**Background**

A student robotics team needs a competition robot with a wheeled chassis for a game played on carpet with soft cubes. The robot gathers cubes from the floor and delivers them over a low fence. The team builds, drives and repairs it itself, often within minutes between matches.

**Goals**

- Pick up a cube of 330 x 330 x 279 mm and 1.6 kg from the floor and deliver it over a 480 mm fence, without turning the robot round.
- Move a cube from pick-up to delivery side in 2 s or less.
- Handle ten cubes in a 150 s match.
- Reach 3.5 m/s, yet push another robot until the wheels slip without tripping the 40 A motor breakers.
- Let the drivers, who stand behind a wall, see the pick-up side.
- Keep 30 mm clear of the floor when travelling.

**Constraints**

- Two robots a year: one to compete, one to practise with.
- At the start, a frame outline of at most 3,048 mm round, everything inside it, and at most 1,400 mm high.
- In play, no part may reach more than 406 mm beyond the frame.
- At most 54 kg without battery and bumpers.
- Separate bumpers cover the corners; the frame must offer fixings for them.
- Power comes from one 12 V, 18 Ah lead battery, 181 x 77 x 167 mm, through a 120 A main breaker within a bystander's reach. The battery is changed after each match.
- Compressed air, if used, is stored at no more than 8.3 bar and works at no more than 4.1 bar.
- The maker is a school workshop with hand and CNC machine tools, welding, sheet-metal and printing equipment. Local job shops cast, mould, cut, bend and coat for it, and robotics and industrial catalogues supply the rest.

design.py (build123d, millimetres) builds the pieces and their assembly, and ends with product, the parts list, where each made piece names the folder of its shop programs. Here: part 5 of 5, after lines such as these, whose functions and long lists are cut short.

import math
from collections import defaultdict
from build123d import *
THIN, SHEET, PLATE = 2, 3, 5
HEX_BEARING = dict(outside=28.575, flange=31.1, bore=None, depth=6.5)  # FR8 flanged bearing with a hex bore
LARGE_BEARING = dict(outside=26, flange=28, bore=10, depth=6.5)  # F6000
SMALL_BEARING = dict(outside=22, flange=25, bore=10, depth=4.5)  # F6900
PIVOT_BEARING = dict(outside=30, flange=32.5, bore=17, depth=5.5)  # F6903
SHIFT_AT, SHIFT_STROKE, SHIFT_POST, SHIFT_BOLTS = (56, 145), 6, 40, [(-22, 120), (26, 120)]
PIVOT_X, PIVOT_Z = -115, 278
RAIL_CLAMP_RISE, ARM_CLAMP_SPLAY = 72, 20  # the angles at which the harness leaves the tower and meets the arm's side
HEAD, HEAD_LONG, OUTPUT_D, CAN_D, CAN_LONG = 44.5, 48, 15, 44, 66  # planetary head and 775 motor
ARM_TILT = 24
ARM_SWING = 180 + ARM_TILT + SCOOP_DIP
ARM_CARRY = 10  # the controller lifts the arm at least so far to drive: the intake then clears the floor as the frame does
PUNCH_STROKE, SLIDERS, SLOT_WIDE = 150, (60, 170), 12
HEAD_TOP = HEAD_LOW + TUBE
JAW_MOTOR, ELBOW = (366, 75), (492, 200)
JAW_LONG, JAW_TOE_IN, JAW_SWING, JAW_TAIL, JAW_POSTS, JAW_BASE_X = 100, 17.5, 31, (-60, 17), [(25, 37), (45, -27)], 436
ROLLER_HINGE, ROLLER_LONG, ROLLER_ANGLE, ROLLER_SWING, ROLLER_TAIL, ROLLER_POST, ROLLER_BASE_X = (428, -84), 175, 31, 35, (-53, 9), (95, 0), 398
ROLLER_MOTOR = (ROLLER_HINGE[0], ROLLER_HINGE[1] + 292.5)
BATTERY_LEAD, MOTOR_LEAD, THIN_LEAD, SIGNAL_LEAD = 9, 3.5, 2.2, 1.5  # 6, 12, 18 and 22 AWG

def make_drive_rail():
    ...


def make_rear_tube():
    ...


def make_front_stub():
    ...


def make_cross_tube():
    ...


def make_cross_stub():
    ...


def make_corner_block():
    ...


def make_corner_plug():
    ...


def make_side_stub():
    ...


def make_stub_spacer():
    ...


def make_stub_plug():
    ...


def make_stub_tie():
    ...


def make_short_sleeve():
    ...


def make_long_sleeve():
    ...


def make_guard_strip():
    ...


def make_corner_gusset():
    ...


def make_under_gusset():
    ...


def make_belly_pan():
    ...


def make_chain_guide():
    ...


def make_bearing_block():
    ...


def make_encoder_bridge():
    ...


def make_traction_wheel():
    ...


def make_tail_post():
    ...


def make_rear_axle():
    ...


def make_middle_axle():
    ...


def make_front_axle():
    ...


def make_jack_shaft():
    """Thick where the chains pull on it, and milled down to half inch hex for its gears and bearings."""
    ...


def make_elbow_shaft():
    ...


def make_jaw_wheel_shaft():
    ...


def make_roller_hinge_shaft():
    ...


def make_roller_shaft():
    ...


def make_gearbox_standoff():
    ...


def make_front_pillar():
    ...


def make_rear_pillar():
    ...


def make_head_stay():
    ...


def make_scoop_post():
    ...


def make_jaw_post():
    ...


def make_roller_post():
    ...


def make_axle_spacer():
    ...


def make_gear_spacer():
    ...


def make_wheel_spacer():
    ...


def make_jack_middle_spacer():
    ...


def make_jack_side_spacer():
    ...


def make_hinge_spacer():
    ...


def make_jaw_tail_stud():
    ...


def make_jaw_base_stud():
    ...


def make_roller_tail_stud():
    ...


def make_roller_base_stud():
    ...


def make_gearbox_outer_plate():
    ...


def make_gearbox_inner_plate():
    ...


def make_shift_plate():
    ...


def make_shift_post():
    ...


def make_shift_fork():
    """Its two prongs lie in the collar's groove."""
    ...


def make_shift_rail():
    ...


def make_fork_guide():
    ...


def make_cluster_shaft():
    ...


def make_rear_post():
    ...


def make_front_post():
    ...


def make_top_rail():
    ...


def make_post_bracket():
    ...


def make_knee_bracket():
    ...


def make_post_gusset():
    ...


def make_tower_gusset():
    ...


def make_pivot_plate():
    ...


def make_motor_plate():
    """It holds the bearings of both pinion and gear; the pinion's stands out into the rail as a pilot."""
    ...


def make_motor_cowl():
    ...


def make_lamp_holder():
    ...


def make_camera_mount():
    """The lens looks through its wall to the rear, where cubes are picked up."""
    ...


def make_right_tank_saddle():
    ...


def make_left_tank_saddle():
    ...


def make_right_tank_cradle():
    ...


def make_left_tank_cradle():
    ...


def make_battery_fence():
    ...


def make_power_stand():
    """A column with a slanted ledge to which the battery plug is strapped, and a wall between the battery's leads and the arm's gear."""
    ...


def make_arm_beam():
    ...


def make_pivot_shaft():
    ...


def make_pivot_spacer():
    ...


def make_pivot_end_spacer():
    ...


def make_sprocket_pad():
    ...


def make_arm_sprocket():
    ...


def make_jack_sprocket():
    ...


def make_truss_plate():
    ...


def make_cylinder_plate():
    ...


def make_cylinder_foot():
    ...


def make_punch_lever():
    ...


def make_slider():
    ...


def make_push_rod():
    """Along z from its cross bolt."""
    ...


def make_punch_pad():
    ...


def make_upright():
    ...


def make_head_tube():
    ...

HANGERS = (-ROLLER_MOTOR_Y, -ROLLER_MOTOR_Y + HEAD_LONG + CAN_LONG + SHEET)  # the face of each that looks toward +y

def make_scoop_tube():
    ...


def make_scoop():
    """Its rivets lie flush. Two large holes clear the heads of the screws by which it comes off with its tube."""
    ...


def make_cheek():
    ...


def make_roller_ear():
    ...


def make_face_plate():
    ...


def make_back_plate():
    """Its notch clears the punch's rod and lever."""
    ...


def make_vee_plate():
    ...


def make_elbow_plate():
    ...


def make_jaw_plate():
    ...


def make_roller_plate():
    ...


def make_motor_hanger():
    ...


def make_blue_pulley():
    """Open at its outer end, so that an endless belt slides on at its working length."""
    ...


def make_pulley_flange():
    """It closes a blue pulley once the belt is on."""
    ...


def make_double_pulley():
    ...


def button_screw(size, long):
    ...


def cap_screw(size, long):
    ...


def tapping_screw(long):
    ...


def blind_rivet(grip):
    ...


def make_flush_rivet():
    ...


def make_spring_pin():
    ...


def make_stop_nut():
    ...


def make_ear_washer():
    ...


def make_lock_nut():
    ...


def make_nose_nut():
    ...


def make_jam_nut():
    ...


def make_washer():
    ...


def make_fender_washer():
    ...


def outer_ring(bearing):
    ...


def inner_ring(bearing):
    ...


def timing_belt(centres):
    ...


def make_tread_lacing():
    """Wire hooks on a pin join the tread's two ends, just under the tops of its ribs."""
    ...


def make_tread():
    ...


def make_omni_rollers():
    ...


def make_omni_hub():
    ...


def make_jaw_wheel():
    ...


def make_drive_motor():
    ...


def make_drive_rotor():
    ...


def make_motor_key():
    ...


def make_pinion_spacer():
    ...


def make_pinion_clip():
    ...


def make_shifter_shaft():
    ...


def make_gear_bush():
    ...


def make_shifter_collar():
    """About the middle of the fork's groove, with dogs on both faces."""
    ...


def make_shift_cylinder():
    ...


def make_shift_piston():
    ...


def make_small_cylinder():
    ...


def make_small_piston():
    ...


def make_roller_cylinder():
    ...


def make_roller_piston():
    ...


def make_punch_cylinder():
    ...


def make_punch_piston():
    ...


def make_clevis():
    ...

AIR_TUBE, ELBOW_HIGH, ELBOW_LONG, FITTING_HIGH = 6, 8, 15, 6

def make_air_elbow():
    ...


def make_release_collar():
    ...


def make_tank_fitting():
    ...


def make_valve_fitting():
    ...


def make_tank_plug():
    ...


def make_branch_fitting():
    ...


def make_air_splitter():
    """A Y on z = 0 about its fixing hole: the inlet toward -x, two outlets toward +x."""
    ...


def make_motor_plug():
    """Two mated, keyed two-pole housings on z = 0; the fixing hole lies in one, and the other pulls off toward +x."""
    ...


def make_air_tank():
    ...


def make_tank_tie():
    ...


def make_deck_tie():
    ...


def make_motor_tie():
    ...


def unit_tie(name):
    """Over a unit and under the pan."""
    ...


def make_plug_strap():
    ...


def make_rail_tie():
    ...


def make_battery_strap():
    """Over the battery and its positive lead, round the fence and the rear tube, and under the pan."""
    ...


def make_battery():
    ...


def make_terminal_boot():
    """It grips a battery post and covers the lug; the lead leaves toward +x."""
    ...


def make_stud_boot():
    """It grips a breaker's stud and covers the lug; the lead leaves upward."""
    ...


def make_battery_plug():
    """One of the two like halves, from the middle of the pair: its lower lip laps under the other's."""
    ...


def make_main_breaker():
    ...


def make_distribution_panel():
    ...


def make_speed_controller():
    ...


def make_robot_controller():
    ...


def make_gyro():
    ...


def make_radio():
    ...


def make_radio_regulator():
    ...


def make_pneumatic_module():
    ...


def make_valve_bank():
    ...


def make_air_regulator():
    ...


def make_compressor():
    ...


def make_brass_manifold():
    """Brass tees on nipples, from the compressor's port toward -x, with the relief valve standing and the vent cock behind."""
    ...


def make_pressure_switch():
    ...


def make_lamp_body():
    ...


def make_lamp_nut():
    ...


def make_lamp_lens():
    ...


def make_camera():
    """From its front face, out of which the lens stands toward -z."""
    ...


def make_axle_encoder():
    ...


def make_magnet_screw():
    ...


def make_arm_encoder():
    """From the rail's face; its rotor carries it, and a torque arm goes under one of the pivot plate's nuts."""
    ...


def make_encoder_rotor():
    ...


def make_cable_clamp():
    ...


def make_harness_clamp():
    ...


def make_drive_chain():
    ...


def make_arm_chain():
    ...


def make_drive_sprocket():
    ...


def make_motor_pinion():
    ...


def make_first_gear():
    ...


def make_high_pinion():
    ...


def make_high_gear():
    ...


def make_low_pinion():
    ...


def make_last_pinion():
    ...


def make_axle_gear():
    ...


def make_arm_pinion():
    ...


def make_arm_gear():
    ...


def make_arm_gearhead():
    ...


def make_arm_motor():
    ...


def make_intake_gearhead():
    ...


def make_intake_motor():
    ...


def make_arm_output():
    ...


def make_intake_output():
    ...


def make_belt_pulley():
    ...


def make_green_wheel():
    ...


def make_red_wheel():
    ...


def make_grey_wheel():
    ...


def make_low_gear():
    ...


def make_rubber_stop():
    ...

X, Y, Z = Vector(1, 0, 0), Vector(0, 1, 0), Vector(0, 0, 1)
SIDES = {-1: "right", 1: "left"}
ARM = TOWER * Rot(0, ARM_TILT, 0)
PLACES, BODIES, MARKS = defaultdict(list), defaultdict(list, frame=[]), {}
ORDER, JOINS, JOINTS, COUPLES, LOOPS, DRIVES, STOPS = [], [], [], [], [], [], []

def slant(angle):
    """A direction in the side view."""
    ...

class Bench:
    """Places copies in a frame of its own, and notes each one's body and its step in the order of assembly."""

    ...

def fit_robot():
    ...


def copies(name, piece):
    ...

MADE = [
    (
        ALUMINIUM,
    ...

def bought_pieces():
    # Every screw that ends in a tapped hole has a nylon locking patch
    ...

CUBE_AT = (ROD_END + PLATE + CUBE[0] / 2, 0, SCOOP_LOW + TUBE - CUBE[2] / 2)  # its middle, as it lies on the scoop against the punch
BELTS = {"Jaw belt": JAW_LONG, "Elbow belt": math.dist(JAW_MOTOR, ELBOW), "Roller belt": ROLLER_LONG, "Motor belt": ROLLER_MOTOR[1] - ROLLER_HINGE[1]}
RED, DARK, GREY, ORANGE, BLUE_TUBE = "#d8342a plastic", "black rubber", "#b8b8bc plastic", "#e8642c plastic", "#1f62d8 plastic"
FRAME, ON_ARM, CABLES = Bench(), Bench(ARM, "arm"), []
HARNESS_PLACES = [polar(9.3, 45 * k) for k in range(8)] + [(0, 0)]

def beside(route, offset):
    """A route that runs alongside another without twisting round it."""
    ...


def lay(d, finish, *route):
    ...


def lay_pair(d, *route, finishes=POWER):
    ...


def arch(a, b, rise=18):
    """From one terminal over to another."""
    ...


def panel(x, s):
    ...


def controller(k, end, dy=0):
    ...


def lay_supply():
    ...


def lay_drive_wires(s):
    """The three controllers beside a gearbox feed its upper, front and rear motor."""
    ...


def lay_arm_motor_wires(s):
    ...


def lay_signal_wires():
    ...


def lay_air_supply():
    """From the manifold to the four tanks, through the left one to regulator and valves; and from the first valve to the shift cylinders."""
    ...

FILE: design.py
def lay_harness():
    """Six air tubes and three motors' leads rise outside the left tower to a clamp on its rail, and hang free from there to the arm's.

    The rail's clamp points up, the way that halves the swing, and the arm's is splayed, so the slack arches over the rail, away from the chain."""
    rise = [*FRAME.via((-86, 96, 136), (-92, 152, 150)), MARKS["tower clamp"], FRAME.end((-96, 178, PIVOT_Z), Z)]
    free = [*FRAME.via((-64, 147, 338), (-40, 108, 318)), *ON_ARM.via((96, 83, 12))]
    spine = [*rise, FRAME.end(MARKS["rail clamp"][1], slant(RAIL_CLAMP_RISE)), *free, MARKS["arm clamp"]]
    strands = [beside(spine, place) for place in HARNESS_PLACES]

    def strand(toward):
        """Of those that are left, the one that comes out of the arm's clamp nearest to a point, seen along the arm."""
        return strands.pop(min(range(len(strands)), key=lambda k: (strands[k][-1][1] - toward[1]).cross(slant(-ARM_TILT)).length))

    def from_valve(k, finish, *tail):
        outlet = MARKS["Valve bank"][k]
        lay(AIR_TUBE, finish, outlet, *FRAME.via(outlet[1] + Vector(-22, 8, 22 + 6 * (k % 2))), *strand(tail[0]), *tail)

    for k, (inlet, outlets) in enumerate(MARKS["splitters"]):
        (name, reach), end, finish = (("roller", (340, 100, 6)), ("jaw", (352, 112, 32)))[k // 2], k % 2, (BLUE_TUBE, DARK)[k % 2]
        from_valve(4 + k, finish, inlet)
        x = 220 + 7 * (k // 2)
        under = [(x + 14, 57 + 12 * end, -36), (x - 4, 30, -66 - 7 * end), (x - 6, -30, -66 - 7 * end), (x + 2, -64 - 7 * end, -36)]
        for s, side in SIDES.items():
            port = MARKS[f"{side} {name}"][end]
            lane = [(dx, s * (y + 7 * end), z + 7 * (k // 2)) for dx, y, z in ((260, 68, 6), (290, 74, 12))]
            lane.append((reach[0], s * (reach[1] - 4 + 8 * end), reach[2] + 12 - 24 * end))
            lay(AIR_TUBE, finish, outlets[s], *ON_ARM.via(*under * (s < 0), *lane), (port[0], port[1] + port[2] * 24, None), port)
    from_valve(2, DARK, *ON_ARM.via((176, 54, -38), (202, 28, -48)), MARKS["punch"][0])
    from_valve(3, BLUE_TUBE, *ON_ARM.via((170, 66, -46), (150, 58, -68), (100, 36, -52)), MARKS["punch"][1])
    jaw_can = lambda s: ON_ARM.end((JAW_MOTOR[0] - 14, s * (JAW_MOTOR[1] + 6), HEAD_TOP - HEAD_LONG - CAN_LONG), -Z)
    roller_can = ON_ARM.end((ROLLER_MOTOR[0] - CAN_D / 2, HANGERS[1] - SHEET - 6, ROLLER_MOTOR[1]), -X)
    lanes = {  # on the arm: to the plug, and on to the motor
        "right jaw": ([(168, 52, -46), (164, 0, -66), (160, -54, -42)], [(266, -58, 4), (300, -62, 14), (334, -76, 20)]),
        "left jaw": ([(186, 80, -8), (222, 80, 2)], [(336, 74, 20)]),
        "roller": ([(184, 79, 6), (216, 76, 32), (248, 56, 24)], [(322, 58, 44), (318, 60, 110), (326, 60, 190), (366, 60, 212)]),
    }
    for name, k, source, start, can in (
        ("right jaw", 6, panel(10, -1), (-64, 40, 118), jaw_can(-1)),
        ("left jaw", 7, panel(10, 1), (-64, 90, 118), jaw_can(1)),
        ("roller", 10, panel(0, 1), (-72, 104, 116), roller_can),
    ):
        (fixed, free), (to_plug, to_motor) = MARKS[f"{name} plug"], lanes[name]
        lay_pair(MOTOR_LEAD, *arch(source, controller(k, -1), 20))
        lay_pair(MOTOR_LEAD, controller(k, 1), *FRAME.via(start), *strand(*ON_ARM.via(to_plug[0])), *ON_ARM.via(*to_plug), fixed)
        lay_pair(MOTOR_LEAD, free, *ON_ARM.via(*to_motor), can)


def cables():
    lay_supply()
    lay_signal_wires()
    lay_air_supply()
    lay_harness()
    for s in SIDES:
        lay_drive_wires(s)
        lay_arm_motor_wires(s)
    return CABLES


if __name__ == "__main__":
    fit_robot()
    assembly = Compound(children=[
        *copies("Drive rail", make_drive_rail()),  # Drive rail
        *copies("Long sleeve", make_long_sleeve()),  # Long sleeve
        *copies("Short sleeve", make_short_sleeve()),  # Short sleeve
        *copies("Rear tube", make_rear_tube()),  # Rear tube
        *copies("Front stub", make_front_stub()),  # Front stub
        *copies("Corner gusset", make_corner_gusset()),  # Corner gusset
        *copies("Rivet 5", blind_rivet(5)),  # Rivet 5
        *copies("Under gusset", make_under_gusset()),  # Under gusset
        *copies("Stub spacer", make_stub_spacer()),  # Stub spacer
        *copies("Side stub", make_side_stub()),  # Side stub
        *copies("Stub plug", make_stub_plug()),  # Stub plug
        *copies("Cap screw M5x85", cap_screw(5, 85)),  # Cap screw M5x85
        *copies("Lock nut", make_lock_nut()),  # Lock nut
        *copies("Bearing block", make_bearing_block()),  # Bearing block
        *copies("Rear post", make_rear_post()),  # Rear post
        *copies("Post bracket", make_post_bracket()),  # Post bracket
        *copies("Post gusset", make_post_gusset()),  # Post gusset
        *copies("Gearbox inner plate", make_gearbox_inner_plate()),  # Gearbox inner plate
        *copies("Hex bearing outer", outer_ring(HEX_BEARING)),  # Hex bearing outer
        *copies("Hex bearing inner", inner_ring(HEX_BEARING)),  # Hex bearing inner
        *copies("Small bearing outer", outer_ring(SMALL_BEARING)),  # Small bearing outer
        *copies("Small bearing inner", inner_ring(SMALL_BEARING)),  # Small bearing inner
        *copies("Gearbox standoff", make_gearbox_standoff()),  # Gearbox standoff
        *copies("Shift rail", make_shift_rail()),  # Shift rail
        *copies("Screw M5x16", button_screw(5, 16)),  # Screw M5x16
        *copies("Drive motor", make_drive_motor()),  # Drive motor
        *copies("Drive rotor", make_drive_rotor()),  # Drive rotor
        *copies("Screw M5x12", button_screw(5, 12)),  # Screw M5x12
        *copies("Motor pinion", make_motor_pinion()),  # Motor pinion
        *copies("Cluster shaft", make_cluster_shaft()),  # Cluster shaft
        *copies("Middle axle", make_middle_axle()),  # Middle axle
        *copies("Washer", make_washer()),  # Washer
        *copies("Screw M6x12", button_screw(6, 12)),  # Screw M6x12
        *copies("First gear", make_first_gear()),  # First gear
        *copies("Gear spacer", make_gear_spacer()),  # Gear spacer
        *copies("Last pinion", make_last_pinion()),  # Last pinion
        *copies("Axle gear", make_axle_gear()),  # Axle gear
        *copies("Low gear", make_low_gear()),  # Low gear
        *copies("Low pinion", make_low_pinion()),  # Low pinion
        *copies("Drive sprocket", make_drive_sprocket()),  # Drive sprocket
        *copies("Shifter shaft", make_shifter_shaft()),  # Shifter shaft
        *copies("Shifter collar", make_shifter_collar()),  # Shifter collar
        *copies("Shift fork", make_shift_fork()),  # Shift fork
        *copies("Fork guide", make_fork_guide()),  # Fork guide
        *copies("Screw M4x12", button_screw(4, 12)),  # Screw M4x12
        *copies("High pinion", make_high_pinion()),  # High pinion
        *copies("High gear", make_high_gear()),  # High gear
        *copies("Large bearing outer", outer_ring(LARGE_BEARING)),  # Large bearing outer
        *copies("Large bearing inner", inner_ring(LARGE_BEARING)),  # Large bearing inner
        *copies("Gearbox outer plate", make_gearbox_outer_plate()),  # Gearbox outer plate
        *copies("Shift plate", make_shift_plate()),  # Shift plate
        *copies("Screw M5x20", button_screw(5, 20)),  # Screw M5x20
        *copies("Shift post", make_shift_post()),  # Shift post
        *copies("Shift cylinder", make_shift_cylinder()),  # Shift cylinder
        *copies("Shift piston", make_shift_piston()),  # Shift piston
        *copies("Cap screw M4x55", cap_screw(4, 55)),  # Cap screw M4x55
        *copies("Air elbow", make_air_elbow()),  # Air elbow
        *copies("Release collar", make_release_collar()),  # Release collar
        *copies("Rear axle", make_rear_axle()),  # Rear axle
        *copies("Axle spacer", make_axle_spacer()),  # Axle spacer
        *copies("Drive chain", make_drive_chain()),  # Drive chain
        *copies("Traction wheel", make_traction_wheel()),  # Traction wheel
        *copies("Tread", make_tread()),  # Tread
        *copies("Tread lacing", make_tread_lacing()),  # Tread lacing
        *copies("Wheel spacer", make_wheel_spacer()),  # Wheel spacer
        *copies("Front axle", make_front_axle()),  # Front axle
        *copies("Magnet screw", make_magnet_screw()),  # Magnet screw
        *copies("Encoder bridge", make_encoder_bridge()),  # Encoder bridge
        *copies("Tapping screw 13", tapping_screw(13)),  # Tapping screw 13
        *copies("Axle encoder", make_axle_encoder()),  # Axle encoder
        *copies("Tapping screw 16", tapping_screw(16)),  # Tapping screw 16
        *copies("Omni hub", make_omni_hub()),  # Omni hub
        *copies("Omni rollers", make_omni_rollers()),  # Omni rollers
        *copies("Belly pan", make_belly_pan()),  # Belly pan
        *copies("Distribution panel", make_distribution_panel()),  # Distribution panel
        *copies("Speed controller", make_speed_controller()),  # Speed controller
        *copies("Robot controller", make_robot_controller()),  # Robot controller
        *copies("Gyro", make_gyro()),  # Gyro
        *copies("Radio", make_radio()),  # Radio
        *copies("Radio regulator", make_radio_regulator()),  # Radio regulator
        *copies("Pneumatic module", make_pneumatic_module()),  # Pneumatic module
        *copies("Valve bank", make_valve_bank()),  # Valve bank
        *copies("Air regulator", make_air_regulator()),  # Air regulator
        *copies("Compressor", make_compressor()),  # Compressor
        *copies("Brass manifold", make_brass_manifold()),  # Brass manifold
        *copies("Pressure switch", make_pressure_switch()),  # Pressure switch
        *copies("Battery fence", make_battery_fence()),  # Battery fence
        *copies("Power stand", make_power_stand()),  # Power stand
        *copies("Main breaker", make_main_breaker()),  # Main breaker
        *copies("Battery plug", make_battery_plug()),  # Battery plug
        *copies("Tapping screw 25", tapping_screw(25)),  # Tapping screw 25
        *copies("Cross tube", make_cross_tube()),  # Cross tube
        *copies("Cross stub", make_cross_stub()),  # Cross stub
        *copies("Front post", make_front_post()),  # Front post
        *copies("Corner block", make_corner_block()),  # Corner block
        *copies("Corner plug", make_corner_plug()),  # Corner plug
        *copies("Stub tie", make_stub_tie()),  # Stub tie
        *copies("Guard strip", make_guard_strip()),  # Guard strip
        *copies("Front pillar", make_front_pillar()),  # Front pillar
        *copies("Cap screw M5x65", cap_screw(5, 65)),  # Cap screw M5x65
        *copies("Rubber stop", make_rubber_stop()),  # Rubber stop
        *copies("Rear pillar", make_rear_pillar()),  # Rear pillar
        *copies("Chain guide", make_chain_guide()),  # Chain guide
        *copies("Rivet 6", blind_rivet(6)),  # Rivet 6
        *copies("Battery", make_battery()),  # Battery
        *copies("Battery strap", make_battery_strap()),  # Battery strap
        *copies("Top rail", make_top_rail()),  # Top rail
        *copies("Knee bracket", make_knee_bracket()),  # Knee bracket
        *copies("Screw M5x60", button_screw(5, 60)),  # Screw M5x60
        *copies("Pivot plate", make_pivot_plate()),  # Pivot plate
        *copies("Screw M5x40", button_screw(5, 40)),  # Screw M5x40
        *copies("Right tank saddle", make_right_tank_saddle()),  # Right tank saddle
        *copies("Cable clamp", make_cable_clamp()),  # Cable clamp
        *copies("Lamp holder", make_lamp_holder()),  # Lamp holder
        *copies("Lamp body", make_lamp_body()),  # Lamp body
        *copies("Lamp lens", make_lamp_lens()),  # Lamp lens
        *copies("Lamp nut", make_lamp_nut()),  # Lamp nut
        *copies("Motor plate", make_motor_plate()),  # Motor plate
        *copies("Arm gearhead", make_arm_gearhead()),  # Arm gearhead
        *copies("Arm motor", make_arm_motor()),  # Arm motor
        *copies("Arm output", make_arm_output()),  # Arm output
        *copies("Arm pinion", make_arm_pinion()),  # Arm pinion
        *copies("Motor cowl", make_motor_cowl()),  # Motor cowl
        *copies("Screw M5x35", button_screw(5, 35)),  # Screw M5x35
        *copies("Tower gusset", make_tower_gusset()),  # Tower gusset
        *copies("Rail tie", make_rail_tie()),  # Rail tie
        *copies("Air tank", make_air_tank()),  # Air tank
        *copies("Tank fitting", make_tank_fitting()),  # Tank fitting
        *copies("Deck tie", make_deck_tie()),  # Deck tie
        *copies("Left tank saddle", make_left_tank_saddle()),  # Left tank saddle
        *copies("Harness clamp", make_harness_clamp()),  # Harness clamp
        *copies("Arm encoder", make_arm_encoder()),  # Arm encoder
        *copies("Encoder rotor", make_encoder_rotor()),  # Encoder rotor
        *copies("Camera mount", make_camera_mount()),  # Camera mount
        *copies("Rivet 8", blind_rivet(8)),  # Rivet 8
        *copies("Camera", make_camera()),  # Camera
        *copies("Screw M4x16", button_screw(4, 16)),  # Screw M4x16
        *copies("Arm gear", make_arm_gear()),  # Arm gear
        *copies("Jack side spacer", make_jack_side_spacer()),  # Jack side spacer
        *copies("Jack sprocket", make_jack_sprocket()),  # Jack sprocket
        *copies("Jack middle spacer", make_jack_middle_spacer()),  # Jack middle spacer
        *copies("Jack shaft", make_jack_shaft()),  # Jack shaft
        *copies("Arm beam", make_arm_beam()),  # Arm beam
        *copies("Punch lever", make_punch_lever()),  # Punch lever
        *copies("Slider", make_slider()),  # Slider
        *copies("Truss plate", make_truss_plate()),  # Truss plate
        *copies("Cylinder plate", make_cylinder_plate()),  # Cylinder plate
        *copies("Cylinder foot", make_cylinder_foot()),  # Cylinder foot
        *copies("Punch cylinder", make_punch_cylinder()),  # Punch cylinder
        *copies("Punch piston", make_punch_piston()),  # Punch piston
        *copies("Nose nut", make_nose_nut()),  # Nose nut
        *copies("Jam nut", make_jam_nut()),  # Jam nut
        *copies("Clevis", make_clevis()),  # Clevis
        *copies("Rivet 7", blind_rivet(7)),  # Rivet 7
        *copies("Sprocket pad", make_sprocket_pad()),  # Sprocket pad
        *copies("Arm sprocket", make_arm_sprocket()),  # Arm sprocket
        *copies("Screw M5x50", button_screw(5, 50)),  # Screw M5x50
        *copies("Upright", make_upright()),  # Upright
        *copies("Cheek", make_cheek()),  # Cheek
        *copies("Roller ear", make_roller_ear()),  # Roller ear
        *copies("Head stay", make_head_stay()),  # Head stay
        *copies("Head tube", make_head_tube()),  # Head tube
        *copies("Face plate", make_face_plate()),  # Face plate
        *copies("Push rod", make_push_rod()),  # Push rod
        *copies("Screw M5x25", button_screw(5, 25)),  # Screw M5x25
        *copies("Punch pad", make_punch_pad()),  # Punch pad
        *copies("Vee plate", make_vee_plate()),  # Vee plate
        *copies("Elbow plate", make_elbow_plate()),  # Elbow plate
        *copies("Scoop post", make_scoop_post()),  # Scoop post
        *copies("Belt pulley", make_belt_pulley()),  # Belt pulley
        *copies("Jaw plate", make_jaw_plate()),  # Jaw plate
        *copies("Jaw post", make_jaw_post()),  # Jaw post
        *copies("Jaw belt", timing_belt(BELTS["Jaw belt"])),  # Jaw belt
        *copies("Elbow shaft", make_elbow_shaft()),  # Elbow shaft
        *copies("Jaw wheel shaft", make_jaw_wheel_shaft()),  # Jaw wheel shaft
        *copies("Jaw wheel", make_jaw_wheel()),  # Jaw wheel
        *copies("Fender washer", make_fender_washer()),  # Fender washer
        *copies("Intake gearhead", make_intake_gearhead()),  # Intake gearhead
        *copies("Intake motor", make_intake_motor()),  # Intake motor
        *copies("Intake output", make_intake_output()),  # Intake output
        *copies("Elbow belt", timing_belt(BELTS["Elbow belt"])),  # Elbow belt
        *copies("Jaw base stud", make_jaw_base_stud()),  # Jaw base stud
        *copies("Jaw tail stud", make_jaw_tail_stud()),  # Jaw tail stud
        *copies("Small cylinder", make_small_cylinder()),  # Small cylinder
        *copies("Small piston", make_small_piston()),  # Small piston
        *copies("Hinge spacer", make_hinge_spacer()),  # Hinge spacer
        *copies("Roller plate", make_roller_plate()),  # Roller plate
        *copies("Roller post", make_roller_post()),  # Roller post
        *copies("Tail post", make_tail_post()),  # Tail post
        *copies("Green wheel", make_green_wheel()),  # Green wheel
        *copies("Roller hinge shaft", make_roller_hinge_shaft()),  # Roller hinge shaft
        *copies("Roller shaft", make_roller_shaft()),  # Roller shaft
        *copies("Double pulley", make_double_pulley()),  # Double pulley
        *copies("Blue pulley", make_blue_pulley()),  # Blue pulley
        *copies("Grey wheel", make_grey_wheel()),  # Grey wheel
        *copies("Red wheel", make_red_wheel()),  # Red wheel
        *copies("Roller belt", timing_belt(BELTS["Roller belt"])),  # Roller belt
        *copies("Roller base stud", make_roller_base_stud()),  # Roller base stud
        *copies("Roller tail stud", make_roller_tail_stud()),  # Roller tail stud
        *copies("Scoop tube", make_scoop_tube()),  # Scoop tube
        *copies("Motor hanger", make_motor_hanger()),  # Motor hanger
        *copies("Scoop", make_scoop()),  # Scoop
        *copies("Motor belt", timing_belt(BELTS["Motor belt"])),  # Motor belt
        *copies("Pivot spacer", make_pivot_spacer()),  # Pivot spacer
        *copies("Pivot shaft", make_pivot_shaft()),  # Pivot shaft
        *copies("Pivot end spacer", make_pivot_end_spacer()),  # Pivot end spacer
        *copies("Pivot bearing outer", outer_ring(PIVOT_BEARING)),  # Pivot bearing outer
        *copies("Pivot bearing inner", inner_ring(PIVOT_BEARING)),  # Pivot bearing inner
        *copies("Arm chain", make_arm_chain()),  # Arm chain
        *copies("Tank tie", make_tank_tie()),  # Tank tie
        *copies("Motor key", make_motor_key()),  # Motor key
        *copies("Pinion spacer", make_pinion_spacer()),  # Pinion spacer
        *copies("Pinion clip", make_pinion_clip()),  # Pinion clip
        *copies("Gear bush", make_gear_bush()),  # Gear bush
        *copies("Stud boot", make_stud_boot()),  # Stud boot
        *copies("Terminal boot", make_terminal_boot()),  # Terminal boot
        *copies("Valve fitting", make_valve_fitting()),  # Valve fitting
        *copies("Branch fitting", make_branch_fitting()),  # Branch fitting
        *copies("Plug strap", make_plug_strap()),  # Plug strap
        *copies("Stop nut", make_stop_nut()),  # Stop nut
        *copies("Spring pin", make_spring_pin()),  # Spring pin
        *copies("Motor plug", make_motor_plug()),  # Motor plug
        *copies("Motor tie", make_motor_tie()),  # Motor tie
        *copies("Screw M5x45", button_screw(5, 45)),  # Screw M5x45
        *copies("Right tank cradle", make_right_tank_cradle()),  # Right tank cradle
        *copies("Left tank cradle", make_left_tank_cradle()),  # Left tank cradle
        *copies("Tank plug", make_tank_plug()),  # Tank plug
        *copies("Air splitter", make_air_splitter()),  # Air splitter
        *copies("Tapping screw 32", tapping_screw(32)),  # Tapping screw 32
        *copies("Back plate", make_back_plate()),  # Back plate
        *copies("Ear washer", make_ear_washer()),  # Ear washer
        *copies("Pulley flange", make_pulley_flange()),  # Pulley flange
        *copies("Roller cylinder", make_roller_cylinder()),  # Roller cylinder
        *copies("Roller piston", make_roller_piston()),  # Roller piston
        *copies("Flush rivet", make_flush_rivet()),  # Flush rivet
        *copies("Distribution panel tie", unit_tie("Distribution panel")),  # Distribution panel tie
        *copies("Robot controller tie", unit_tie("Robot controller")),  # Robot controller tie
        *copies("Gyro tie", unit_tie("Gyro")),  # Gyro tie
        *copies("Radio tie", unit_tie("Radio")),  # Radio tie
        *copies("Radio regulator tie", unit_tie("Radio regulator")),  # Radio regulator tie
        *copies("Pneumatic module tie", unit_tie("Pneumatic module")),  # Pneumatic module tie
    ])

    product = {
        "name": "FRC 226 cube robot, 2018",
        "yearly": 2,  # a competition robot and its practice twin
        "pieces": {
            name: {"folder": name.lower().replace(" ", "_"), "material": material, "finish": finish}
            for material, finish, names in MADE
            for name in names
        } | bought_pieces(),
        "bodies": BODIES,
        "joins": JOINS,
        "joints": JOINTS,
        "stops": STOPS,
        "loops": LOOPS,
        "couples": COUPLES,
        "drives": DRIVES,
        "rolls": {
            "along": [1, 0, 0],
            "wheels": [
                [f"{side} {joint}", *MARKS[f"{side} {name} wheel"]]
                for side in SIDES.values()
                for joint, name in (("rear wheel", "rear"), ("drive", "middle"), ("front wheel", "front"))
            ],
        },
        "tools": [{"on": "Scoop-1", "at": Bench(ARM).point(CUBE_AT), "payload_kg": 1.6}],
        # Supply rails
        #   12 V, 120 A: battery -> SB50 plug -> main breaker, whose button is the stop that cuts every drive -> distribution panel (6 AWG)
        #   12 V, 40 A each: panel -> the eight drive and arm controllers;  30 A each: panel -> the three intake controllers (12 AWG)
        #   12 V, 10 A: panel -> robot controller (18 AWG)
        #   12 V, 20 A: panel -> pneumatic module and radio regulator;  12 V, 2 A: radio regulator -> radio;  5 V, 2 A: robot controller -> sensors
        #   air, 7.9 bar and never over 8.3: compressor -> relief valve and pressure switch -> four tanks -> regulator, 4.1 bar -> valve bank (6 mm tube)
        # Loads and inputs
        #   right drive motors: controllers 1 to 3;  left drive motors: 4 to 6;  arm motors: 9 and 10 (12 AWG pairs); all brake by shorting
        #   right jaw motor: controller 7;  left jaw motor: 8;  roller motor: 11 (12 AWG pairs in the arm's harness); arm and intake motors have 45 A plugs
        #   compressor, 10 A, pressure switch and four solenoids, 0.1 A each: pneumatic module (12 and 22 AWG pairs)
        #   shift, punch, roller arm and jaw cylinders: valves 1 to 4; a Y splits each outlet that feeds a pair of cylinders
        #   two axle encoders and the arm encoder: digital inputs of the robot controller (4-core ribbon)
        #   signal light: its own output (18 AWG pair);  camera: USB;  gyro: SPI;  radio: Ethernet;  controllers, panel and module: one CAN pair in a chain
        "cables": cables(),
        "order": ORDER,
        "show": [
            {"move": {"arm": ARM_CARRY, "left shift": SHIFT_STROKE, "right shift": SHIFT_STROKE}, "seconds": 0.3},
            {"move": {"arm": ARM_SWING, "left shift": 0, "right shift": 0}, "seconds": 1.5},
            {"move": {"arm": ARM_SWING, "left jaw": JAW_SWING, "right jaw": JAW_SWING, "roller arm": ROLLER_SWING}, "seconds": 0.4},
            {"move": {"arm": ARM_SWING, "roll": -250, "left jaw wheels": -720, "right jaw wheels": -720, "roller": -720}, "seconds": 1},
            {"move": {"arm": ARM_SWING, "left jaw": 0, "right jaw": 0, "roller arm": 0}, "seconds": 0.4},
            {"move": {"arm": 60, "roll": 250}, "seconds": 1.4},
            {"move": {"arm": 60, "punch": PUNCH_STROKE, "left jaw wheels": 0, "right jaw wheels": 0, "roller": 0}, "seconds": 0.5},
            {"move": {"punch": 0, "arm": ARM_CARRY, "roll": 0}, "seconds": 0.7},
            {"move": {"arm": 0}, "seconds": 0.3},
        ],
        "spec": {
            "grams": 44000,
            "volts": 12,
            "loads": [{"in": "Air tank-1", "bar": 8.3}],
            "flows": [
                {
                    "of": "air",
                    "bar": 8.3,
                    **{mouth: list(at - way * 2) for mouth, (body, at, way) in zip(("in", "out"), MARKS["right tank"])},
                    "bore": 2.4,
                }
            ],
        },
    }
